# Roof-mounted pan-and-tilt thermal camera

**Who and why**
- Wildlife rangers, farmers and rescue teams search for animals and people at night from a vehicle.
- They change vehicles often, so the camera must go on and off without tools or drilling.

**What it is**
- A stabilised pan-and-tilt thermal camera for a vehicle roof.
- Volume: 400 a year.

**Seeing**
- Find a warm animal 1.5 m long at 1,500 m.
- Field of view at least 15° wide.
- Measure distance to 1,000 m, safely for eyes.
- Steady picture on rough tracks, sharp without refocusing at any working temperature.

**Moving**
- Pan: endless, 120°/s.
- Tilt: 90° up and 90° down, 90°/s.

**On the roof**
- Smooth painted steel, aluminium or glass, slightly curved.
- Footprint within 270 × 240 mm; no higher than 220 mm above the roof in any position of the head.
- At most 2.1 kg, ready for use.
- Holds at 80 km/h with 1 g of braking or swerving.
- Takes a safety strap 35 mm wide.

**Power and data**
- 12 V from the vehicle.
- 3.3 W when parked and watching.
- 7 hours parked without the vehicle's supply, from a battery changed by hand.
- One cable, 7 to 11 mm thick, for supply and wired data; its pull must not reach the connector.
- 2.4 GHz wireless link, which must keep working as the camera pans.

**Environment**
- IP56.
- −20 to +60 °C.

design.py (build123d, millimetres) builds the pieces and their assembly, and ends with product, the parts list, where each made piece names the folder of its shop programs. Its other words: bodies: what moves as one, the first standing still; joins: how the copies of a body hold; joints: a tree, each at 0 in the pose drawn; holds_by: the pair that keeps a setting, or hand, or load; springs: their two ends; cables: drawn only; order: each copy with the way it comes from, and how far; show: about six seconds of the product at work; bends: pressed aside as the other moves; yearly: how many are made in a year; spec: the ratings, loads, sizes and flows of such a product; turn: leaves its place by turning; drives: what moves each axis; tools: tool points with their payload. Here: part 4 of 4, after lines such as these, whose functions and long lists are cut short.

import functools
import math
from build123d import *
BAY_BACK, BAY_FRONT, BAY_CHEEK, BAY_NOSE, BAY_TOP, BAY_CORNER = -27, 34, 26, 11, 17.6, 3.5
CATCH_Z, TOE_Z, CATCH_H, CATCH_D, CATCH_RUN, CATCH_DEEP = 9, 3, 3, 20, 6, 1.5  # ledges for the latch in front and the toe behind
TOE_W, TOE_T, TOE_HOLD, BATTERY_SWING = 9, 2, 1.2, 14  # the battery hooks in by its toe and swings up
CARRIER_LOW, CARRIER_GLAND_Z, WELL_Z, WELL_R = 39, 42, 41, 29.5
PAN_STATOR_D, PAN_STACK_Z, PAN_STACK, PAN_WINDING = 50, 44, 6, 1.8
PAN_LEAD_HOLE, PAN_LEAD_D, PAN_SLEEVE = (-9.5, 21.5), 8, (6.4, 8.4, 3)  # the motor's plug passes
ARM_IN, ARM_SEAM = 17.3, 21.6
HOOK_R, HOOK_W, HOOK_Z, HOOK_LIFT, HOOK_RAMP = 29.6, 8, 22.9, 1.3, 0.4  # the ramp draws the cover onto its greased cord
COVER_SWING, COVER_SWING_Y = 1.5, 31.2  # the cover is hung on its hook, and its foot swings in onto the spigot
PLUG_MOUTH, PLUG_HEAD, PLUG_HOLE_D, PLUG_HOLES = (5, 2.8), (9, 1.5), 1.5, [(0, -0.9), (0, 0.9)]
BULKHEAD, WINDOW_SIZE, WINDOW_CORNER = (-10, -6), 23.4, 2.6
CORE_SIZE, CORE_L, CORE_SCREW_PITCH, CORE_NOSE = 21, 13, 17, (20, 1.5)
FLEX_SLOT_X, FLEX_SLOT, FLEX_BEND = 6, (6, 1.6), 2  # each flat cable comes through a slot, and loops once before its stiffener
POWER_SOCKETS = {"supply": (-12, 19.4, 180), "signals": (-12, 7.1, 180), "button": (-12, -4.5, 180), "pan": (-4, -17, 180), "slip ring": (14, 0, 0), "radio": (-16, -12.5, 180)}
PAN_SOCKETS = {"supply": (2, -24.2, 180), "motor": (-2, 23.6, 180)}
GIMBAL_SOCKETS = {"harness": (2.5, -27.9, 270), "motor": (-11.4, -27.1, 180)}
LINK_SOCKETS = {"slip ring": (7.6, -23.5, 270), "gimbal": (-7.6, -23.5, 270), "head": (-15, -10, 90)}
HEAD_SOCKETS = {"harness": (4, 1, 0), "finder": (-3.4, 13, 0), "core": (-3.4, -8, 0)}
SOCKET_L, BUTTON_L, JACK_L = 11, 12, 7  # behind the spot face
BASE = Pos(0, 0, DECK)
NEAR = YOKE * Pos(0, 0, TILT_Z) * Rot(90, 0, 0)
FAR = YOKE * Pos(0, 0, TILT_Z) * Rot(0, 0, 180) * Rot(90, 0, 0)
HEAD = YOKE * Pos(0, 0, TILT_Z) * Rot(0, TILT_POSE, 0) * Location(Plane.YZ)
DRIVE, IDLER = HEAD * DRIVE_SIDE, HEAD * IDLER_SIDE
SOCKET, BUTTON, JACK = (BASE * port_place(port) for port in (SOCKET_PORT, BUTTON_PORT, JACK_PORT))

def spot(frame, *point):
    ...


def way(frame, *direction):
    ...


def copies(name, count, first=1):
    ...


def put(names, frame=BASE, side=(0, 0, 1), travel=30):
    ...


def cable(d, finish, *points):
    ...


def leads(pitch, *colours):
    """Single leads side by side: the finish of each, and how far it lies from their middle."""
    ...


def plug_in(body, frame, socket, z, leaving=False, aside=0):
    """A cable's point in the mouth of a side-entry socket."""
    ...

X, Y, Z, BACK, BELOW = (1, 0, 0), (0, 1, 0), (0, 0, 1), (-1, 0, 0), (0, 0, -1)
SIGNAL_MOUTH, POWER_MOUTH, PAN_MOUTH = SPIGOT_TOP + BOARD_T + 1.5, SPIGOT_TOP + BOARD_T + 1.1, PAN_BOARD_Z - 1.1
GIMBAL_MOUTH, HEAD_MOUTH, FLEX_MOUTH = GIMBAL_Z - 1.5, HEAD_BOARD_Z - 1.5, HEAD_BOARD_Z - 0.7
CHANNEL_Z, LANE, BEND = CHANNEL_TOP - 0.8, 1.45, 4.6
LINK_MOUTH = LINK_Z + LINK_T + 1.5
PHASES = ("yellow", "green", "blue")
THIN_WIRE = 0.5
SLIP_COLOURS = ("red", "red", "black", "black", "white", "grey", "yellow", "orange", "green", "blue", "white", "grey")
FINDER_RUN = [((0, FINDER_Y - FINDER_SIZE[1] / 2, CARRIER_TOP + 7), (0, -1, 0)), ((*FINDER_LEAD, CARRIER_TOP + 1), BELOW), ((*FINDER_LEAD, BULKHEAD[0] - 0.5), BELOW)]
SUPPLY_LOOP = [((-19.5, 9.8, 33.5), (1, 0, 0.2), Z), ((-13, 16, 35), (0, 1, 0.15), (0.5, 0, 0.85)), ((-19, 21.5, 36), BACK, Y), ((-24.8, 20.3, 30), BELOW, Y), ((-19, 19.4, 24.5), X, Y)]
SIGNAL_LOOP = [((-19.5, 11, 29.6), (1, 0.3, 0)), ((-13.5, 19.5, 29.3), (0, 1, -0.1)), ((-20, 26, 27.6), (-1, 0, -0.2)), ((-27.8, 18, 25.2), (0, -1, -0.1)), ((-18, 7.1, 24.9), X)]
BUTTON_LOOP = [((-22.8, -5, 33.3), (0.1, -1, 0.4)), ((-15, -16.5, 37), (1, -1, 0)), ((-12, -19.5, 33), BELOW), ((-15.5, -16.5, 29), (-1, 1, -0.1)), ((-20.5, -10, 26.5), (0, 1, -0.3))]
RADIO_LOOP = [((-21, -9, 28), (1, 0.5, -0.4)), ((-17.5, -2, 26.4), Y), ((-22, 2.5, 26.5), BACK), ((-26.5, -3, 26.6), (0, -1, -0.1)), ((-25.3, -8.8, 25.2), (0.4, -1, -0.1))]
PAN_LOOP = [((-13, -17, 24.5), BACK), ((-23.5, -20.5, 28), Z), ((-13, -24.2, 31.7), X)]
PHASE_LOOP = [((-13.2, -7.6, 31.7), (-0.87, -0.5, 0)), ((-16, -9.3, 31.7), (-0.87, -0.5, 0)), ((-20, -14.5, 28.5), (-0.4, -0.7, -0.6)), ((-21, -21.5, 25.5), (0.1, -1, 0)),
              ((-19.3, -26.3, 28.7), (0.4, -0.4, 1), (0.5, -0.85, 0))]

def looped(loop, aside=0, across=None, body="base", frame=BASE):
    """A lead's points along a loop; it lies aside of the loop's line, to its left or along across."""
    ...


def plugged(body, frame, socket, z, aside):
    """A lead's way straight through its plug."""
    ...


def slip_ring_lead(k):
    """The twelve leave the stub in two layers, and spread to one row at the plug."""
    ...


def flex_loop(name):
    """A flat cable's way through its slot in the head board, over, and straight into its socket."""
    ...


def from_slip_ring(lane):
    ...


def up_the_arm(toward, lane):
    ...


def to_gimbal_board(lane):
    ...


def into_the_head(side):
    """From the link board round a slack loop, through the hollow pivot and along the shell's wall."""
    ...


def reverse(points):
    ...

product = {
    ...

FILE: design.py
    # Rails. VIN: 12 V, 2.5 A at most, from the main socket through F1 (3 A), a two-way 33 V clamp, D2 against a reversed lead, and Q1, which cuts off above 17 V.
    # VBAT: 7.4 V, from the battery's contacts through F2 and D3. The higher one passes the power button, which cuts every drive, and becomes VM (7 to 15 V).
    # +5V: 2 A, from the power board's converter. +3V3: 0.05 A from a converter on each motor board, and 0.1 A from a regulator on the head board's +5V.
    # Pan motor (1.25 A peak): bridge and encoder on the pan board, which takes VM from the power board.
    # Tilt motor (0.9 A peak): bridge and encoder on the gimbal board, which takes VM through the slip ring and the link board.
    # The gimbal board reads the inertial sensor at its data-ready signal and closes both loops: it commands the pan board over a slip ring circuit of its own (PAN_LINK).
    # Core, rangefinder and inertial sensor: on the head board, which takes +5V through slip ring, link board and idler pivot; video returns that way. There are no brakes and no fan.
    # Draw on the battery: processor 1.6, core 0.9, controllers 0.3, ranging and holding 0.1, losses 0.4: 3.3 W parked, for 7 h. Stabilising on the road adds about 0.3 W.
    # The main socket's twelve pins: two VIN and three returns, of AWG 26 to a five-way Pico-Lock; four of Ethernet, two serial and the video, of AWG 32 to a seven-way JST SH.
    # Socket, wire and Pico-Lock each bear 2 A a pin. A VIN pin carries 1.25 A, and 1.5 A at the fuse's rating. Pan board and pan motor have Pico-Locks too.
    # The button's two leads, of AWG 24, end in a two-way Pico-Lock, which bears 3.5 A a pin and fits no other socket.
    # All other plugs are JST SH, which crimps AWG 32 to 28 of 0.4 to 0.8 across. VM and its return take two circuits each through the slip ring: 0.6 A a pin at most.
    # Each loop in the base is laced, and staked to the power board with silicone behind its plug, so that it does not shake the crimps
    # Each harness in the yoke has one plug at each end. AWG 32 wires, 0.5 across, are mostly drawn in bundles: 1.2 for four, 1.4 for five, 1.5 for six or seven
    "cables": [
        *(cable(1, finish, ("base", SOCKET, (0, 1 + aside, -SOCKET_L), BELOW), *looped(SUPPLY_LOOP, aside), plug_in("base", BASE, POWER_SOCKETS["supply"], POWER_MOUTH, aside=-1.5 * aside))
          for finish, aside in leads(1, "black", "black", "black", "red", "red")),
        cable(1.5, "grey rubber", ("base", SOCKET, (0, -2.3, -SOCKET_L), BELOW), *looped(SIGNAL_LOOP), plug_in("base", BASE, POWER_SOCKETS["signals"], SIGNAL_MOUTH)),
        *(cable(1, finish, ("base", BUTTON, (-aside, 0, -BUTTON_L), BELOW), *looped(BUTTON_LOOP, aside, (0.7, 0.7, 0)), plug_in("base", BASE, POWER_SOCKETS["button"], POWER_MOUTH, aside=1.4 * aside))
          for finish, aside in leads(1.1, "red", "red")),
        cable(1.1, "black rubber", ("base", JACK, (0, 0, -JACK_L), BELOW), *looped(RADIO_LOOP), plug_in("base", BASE, POWER_SOCKETS["radio"], POWER_MOUTH + 0.2)),
        *(cable(0.9, finish, plug_in("base", BASE, POWER_SOCKETS["pan"], POWER_MOUTH, True, 1.5 * aside), *looped(PAN_LOOP, -aside, Y),
                plug_in("base", BASE, PAN_SOCKETS["supply"], PAN_MOUTH, aside=1.5 * aside)) for finish, aside in leads(1, "red", "black", "black", "white")),
        *(cable(0.8, finish, plug_in("base", BASE, PAN_SOCKETS["motor"], PAN_MOUTH, True, 1.75 * aside),
                *(("base", BASE, (PAN_LEAD_HOLE[0], PAN_LEAD_HOLE[1] - aside, z), Z) for z in (CARRIER_LOW - 1, PAN_STACK_Z - PAN_WINDING))) for finish, aside in leads(0.85, *PHASES)),
        *(cable(THIN_WIRE, f"{colour} rubber", *slip_ring_lead(k)) for k, colour in enumerate(SLIP_COLOURS)),
        *(cable(1.5, finish, *from_slip_ring(-LANE - aside), *up_the_arm(-1, -LANE - aside), plug_in("yoke", FAR, LINK_SOCKETS["slip ring"], LINK_MOUTH, aside=3 * aside))
          for finish, aside in leads(1.5, "red", "blue")),
        *(cable(1.4, finish, *reverse(up_the_arm(1, aside) + to_gimbal_board(aside)), *up_the_arm(-1, LANE + aside), ("yoke", FAR, (0, -30.3 - aside, LINK_MOUTH + 1), BACK),
                plug_in("yoke", FAR, LINK_SOCKETS["gimbal"], LINK_MOUTH, aside=-3 * aside)) for finish, aside in leads(1.4, "red", "white")),
        *(cable(d, finish, *into_the_head(side)) for d, finish, (_, side) in zip((1.4, 1.2), ("blue rubber", "white rubber"), PLUG_HOLES)),
        *(cable(0.7, finish, *looped(PHASE_LOOP, aside, None, "yoke", NEAR), *plugged("yoke", NEAR, GIMBAL_SOCKETS["motor"], GIMBAL_MOUTH, aside)) for finish, aside in leads(1, *PHASES)),
        cable(0.3, "white plastic", *looped(FINDER_RUN, 0, X, "head", HEAD), *flex_loop("finder")),  # flat, 2.5 wide
        cable(0.3, "orange plastic", ("head", HEAD, (FLEX_SLOT_X, HEAD_SOCKETS["core"][1], BULKHEAD[1] - CORE_L), BELOW), *flex_loop("core")[1:]),  # flat, 4.5 wide
    ],
    "order": [
        {"group": "sensors", "steps": [
            {"put": ["Sensor carrier-1"]}, put("Thermal core-1", HEAD, BELOW), put(copies("Core screw", 4), HEAD),
            put("Rangefinder-1", HEAD), put(copies("Rangefinder screw", 3), HEAD, BELOW)]},
        {"group": "bezel", "steps": [{"put": ["Front bezel-1"]}, put("Rangefinder window-1", HEAD), put("Membrane vent-2", HEAD, BELOW)]},
        {"group": "lens", "steps": [{"put": ["Lens barrel-1", "Front element-1", "Rear element-1"]}, put("Lens O-ring-1", HEAD, BELOW, 40)]},
        {"group": "motor arm", "steps": [{"put": ["Motor arm-1"]}, put(["Tilt bearing outer-1", "Tilt bearing inner-1"], NEAR, BELOW),
                                         put(["Tilt stator-1", "Tilt windings-1"], NEAR)]},
        {"group": "idler arm", "steps": [{"put": ["Idler arm-1"]}, put("Tilt wave washer-1", FAR, BELOW), put(["Tilt bearing outer-2", "Tilt bearing inner-2"], FAR, BELOW),
                                         put("Link board-1", FAR), put(copies("Link board screw", 2), FAR)]},
        {"group": "collar", "steps": [
            {"put": ["Collar-1"]}, put(copies("Arm pin", 4)), put("Collar pin-1", side=BELOW), put(copies("Collar sleeve", 2)), put(copies("Foot seal", 2))]},
        {"group": "spindle", "steps": [
            {"put": ["Pan spindle-1"]}, put(["Slip ring body-1", "Slip ring core-1"]), put(copies("Slip ring screw", 3))]},
        # The head's harness is laid in its way before the sensors; its outer plug goes endwise through shell and idler pivot, and the grommet closes round it.
        # The head is then shut and tested. The plugs of gimbal harness and slip ring go endwise through the collar, and all three meet the link board.
        {"group": "gimbal", "steps": [
            {"put": ["Head shell-1"]}, put(copies("Carrier pin", 2), HEAD, travel=40), put("@sensors", HEAD, travel=50), put(copies("Carrier screw", 2), HEAD, travel=40),
            put("Lead sleeve-1", HEAD, travel=40), put("Balance weight-1", HEAD, travel=40), put(copies("Weight screw", 2), HEAD, travel=40),
            put("Bezel gasket-1", HEAD), put("@bezel", HEAD), put(copies("Bezel screw", 4), HEAD), put("@lens", HEAD, travel=45),
            put("Pivot seal-1", DRIVE), put("Drive pivot-1", DRIVE), put(copies("Pivot screw", 3), DRIVE),
            put("Pivot seal-2", IDLER), put("Idler pivot-1", IDLER), put(copies("Pivot screw", 3, 4), IDLER), put("Pivot plug-1", IDLER), put("Stop peg-1", IDLER), put("Stop pad-1", IDLER),
            put(copies("Head board standoff", 2), HEAD, BELOW), put("Head board-1", HEAD, BELOW), put(copies("Head board screw", 2), HEAD, BELOW),
            put("Cap gasket-1", HEAD, BELOW), put("Rear cap-1", HEAD, BELOW), put(copies("Cap screw", 4), HEAD, BELOW),
            put("Tilt lip seal-1", DRIVE), put("Tilt lip seal-2", IDLER), put("@motor arm", NEAR), put("@idler arm", FAR), put("Tilt rotor-1", NEAR), put("Tilt encoder magnet-1", NEAR),
            put("@collar", side=BELOW), put(copies("Arm screw", 4), side=BELOW), put("@spindle", side=BELOW), put(copies("Collar screw", 4), side=BELOW),
            put("Pan rotor-1", side=BELOW), put(copies("Rotor screw", 4), side=BELOW),
            put("Gimbal board-1", NEAR), put(copies("Gimbal board screw", 2), NEAR)]},
        {"group": "nut", "steps": [{"put": ["Spindle nut-1"]}, put("Pan encoder magnet-1", side=BELOW)]},
        {"group": "shell", "steps": [
            {"put": ["Base shell-1"]}, put("Badge-1", side=X), put(["Main socket-1", "Socket seal-1"], SOCKET), put(["Power button-1", "Button seal-1"], BUTTON), put(["Antenna jack-1", "Jack seal-1"], JACK)]},
        {"group": "power", "steps": [{"put": ["Power board-1"]}, put("Processor module-1", side=BELOW), put(["Battery contacts-1", "Block seal-1", *copies("Contact pin", 4)], side=BELOW)]},
        {"group": "bottom", "steps": [
            {"put": ["Bottom ring-1"]}, put(["Shell pin-1", "Membrane vent-1", "Thermal pad-1", "Shell O-ring-1"]), put(copies("Tie screw seal", 4), side=BELOW),
            put("@power"), put(copies("Power board screw", 3))]},
        {"group": "camera", "steps": [
            {"put": ["Bearing carrier-1"]}, put("Motor lead sleeve-1"), put(["Pan stator-1", "Pan windings-1"]), put("Pan lip seal-1"), put(["Pan bearing outer-2", "Pan bearing inner-2"]),
            put("@gimbal", travel=40), put("Bearing spacer-1", side=BELOW), put("Pan wave washer-1", side=BELOW),
            put(["Pan bearing outer-1", "Pan bearing inner-1"], side=BELOW), put("@nut", side=BELOW),
            put(copies("Pan board standoff", 3), side=BELOW), put("Pan board-1", side=BELOW), put("Pan board screw-1", side=BELOW),
            put(copies("Stay standoff", 2), side=BELOW), put("Slip ring stay-1", side=BELOW), put(copies("Stay screw", 2), side=BELOW),
            # The bottom ring is held 30 below the shell while its six leads are plugged in; their service loops then coil up under the stay
            put("Shell O-ring-2", side=BELOW), put("@shell", side=BELOW), put("@bottom", side=BELOW), put(copies("Tie washer", 4), side=BELOW), put(copies("Tie screw", 4), side=BELOW, travel=50),
            *(step for k, arm in enumerate((NEAR, FAR), 1) for step in (
                put(f"Cover cord-{k}", arm), put(f"Cover screw seal-{k}", arm),
                {"put": [f"Arm cover-{k}"], "turn": {"at": spot(arm, 0, COVER_SWING_Y, ARM_SEAM), "axis": way(arm, *BACK), "angle": COVER_SWING},
                 "path": [[0, 0, HOOK_LIFT], [30 * v for v in way(arm, *Z)]]},
                put(f"Cover screw-{k}", arm)))]},
        {"put": ["Mounting plate-1"]}, put("Mount pin-1"), put("Cable post-1"), put(copies("Post screw", 2), side=BELOW),
        put("Cable buckle-1"), put(copies("Buckle screw", 2)), put("@camera"), put(copies("Mount screw", 4), side=BELOW),
        *(put([f"{part}-{k}" for part in ("Cup pad", "Cup filter", "Cup bracket", "Pump barrel", "Pump plunger", "Piston seal", "Pump spring", "Check valve")], side=BELOW) for k in (1, 2, 3)),
        put(copies("Stud nut", 3)), put(copies("Dome nut", 3)), put(["Antenna base-1", "Antenna whip-1"], JACK, travel=12),
        {"put": ["Battery-1", "Front latch-1", "Contact seal-1"], "turn": {"at": spot(BASE, BAY_BACK, 0, TOE_Z), "axis": list(Y), "angle": BATTERY_SWING},
         "path": [[2 * TOE_HOLD, 0, 0], [0, 0, -25]]},
    ],
    "show": [
        {"move": {"tilt": 90}, "seconds": 1.2},
        {"move": {"pan": -70}, "seconds": 0.9},
        {"move": {"pan": 70, "tilt": 100}, "seconds": 1.4},
        {"move": {"pan": 130, "tilt": 150}, "seconds": 0.8},
        {"move": {"pan": 360, "tilt": 85}, "seconds": 2},
        {"move": {"tilt": 0}, "seconds": 1},
    ],
    "spec": {
        "grams": 889 + 115 + 650,
        "volts": 12, "watts": 3.3, "ip": 56, "run_hours": 7,
    },
}
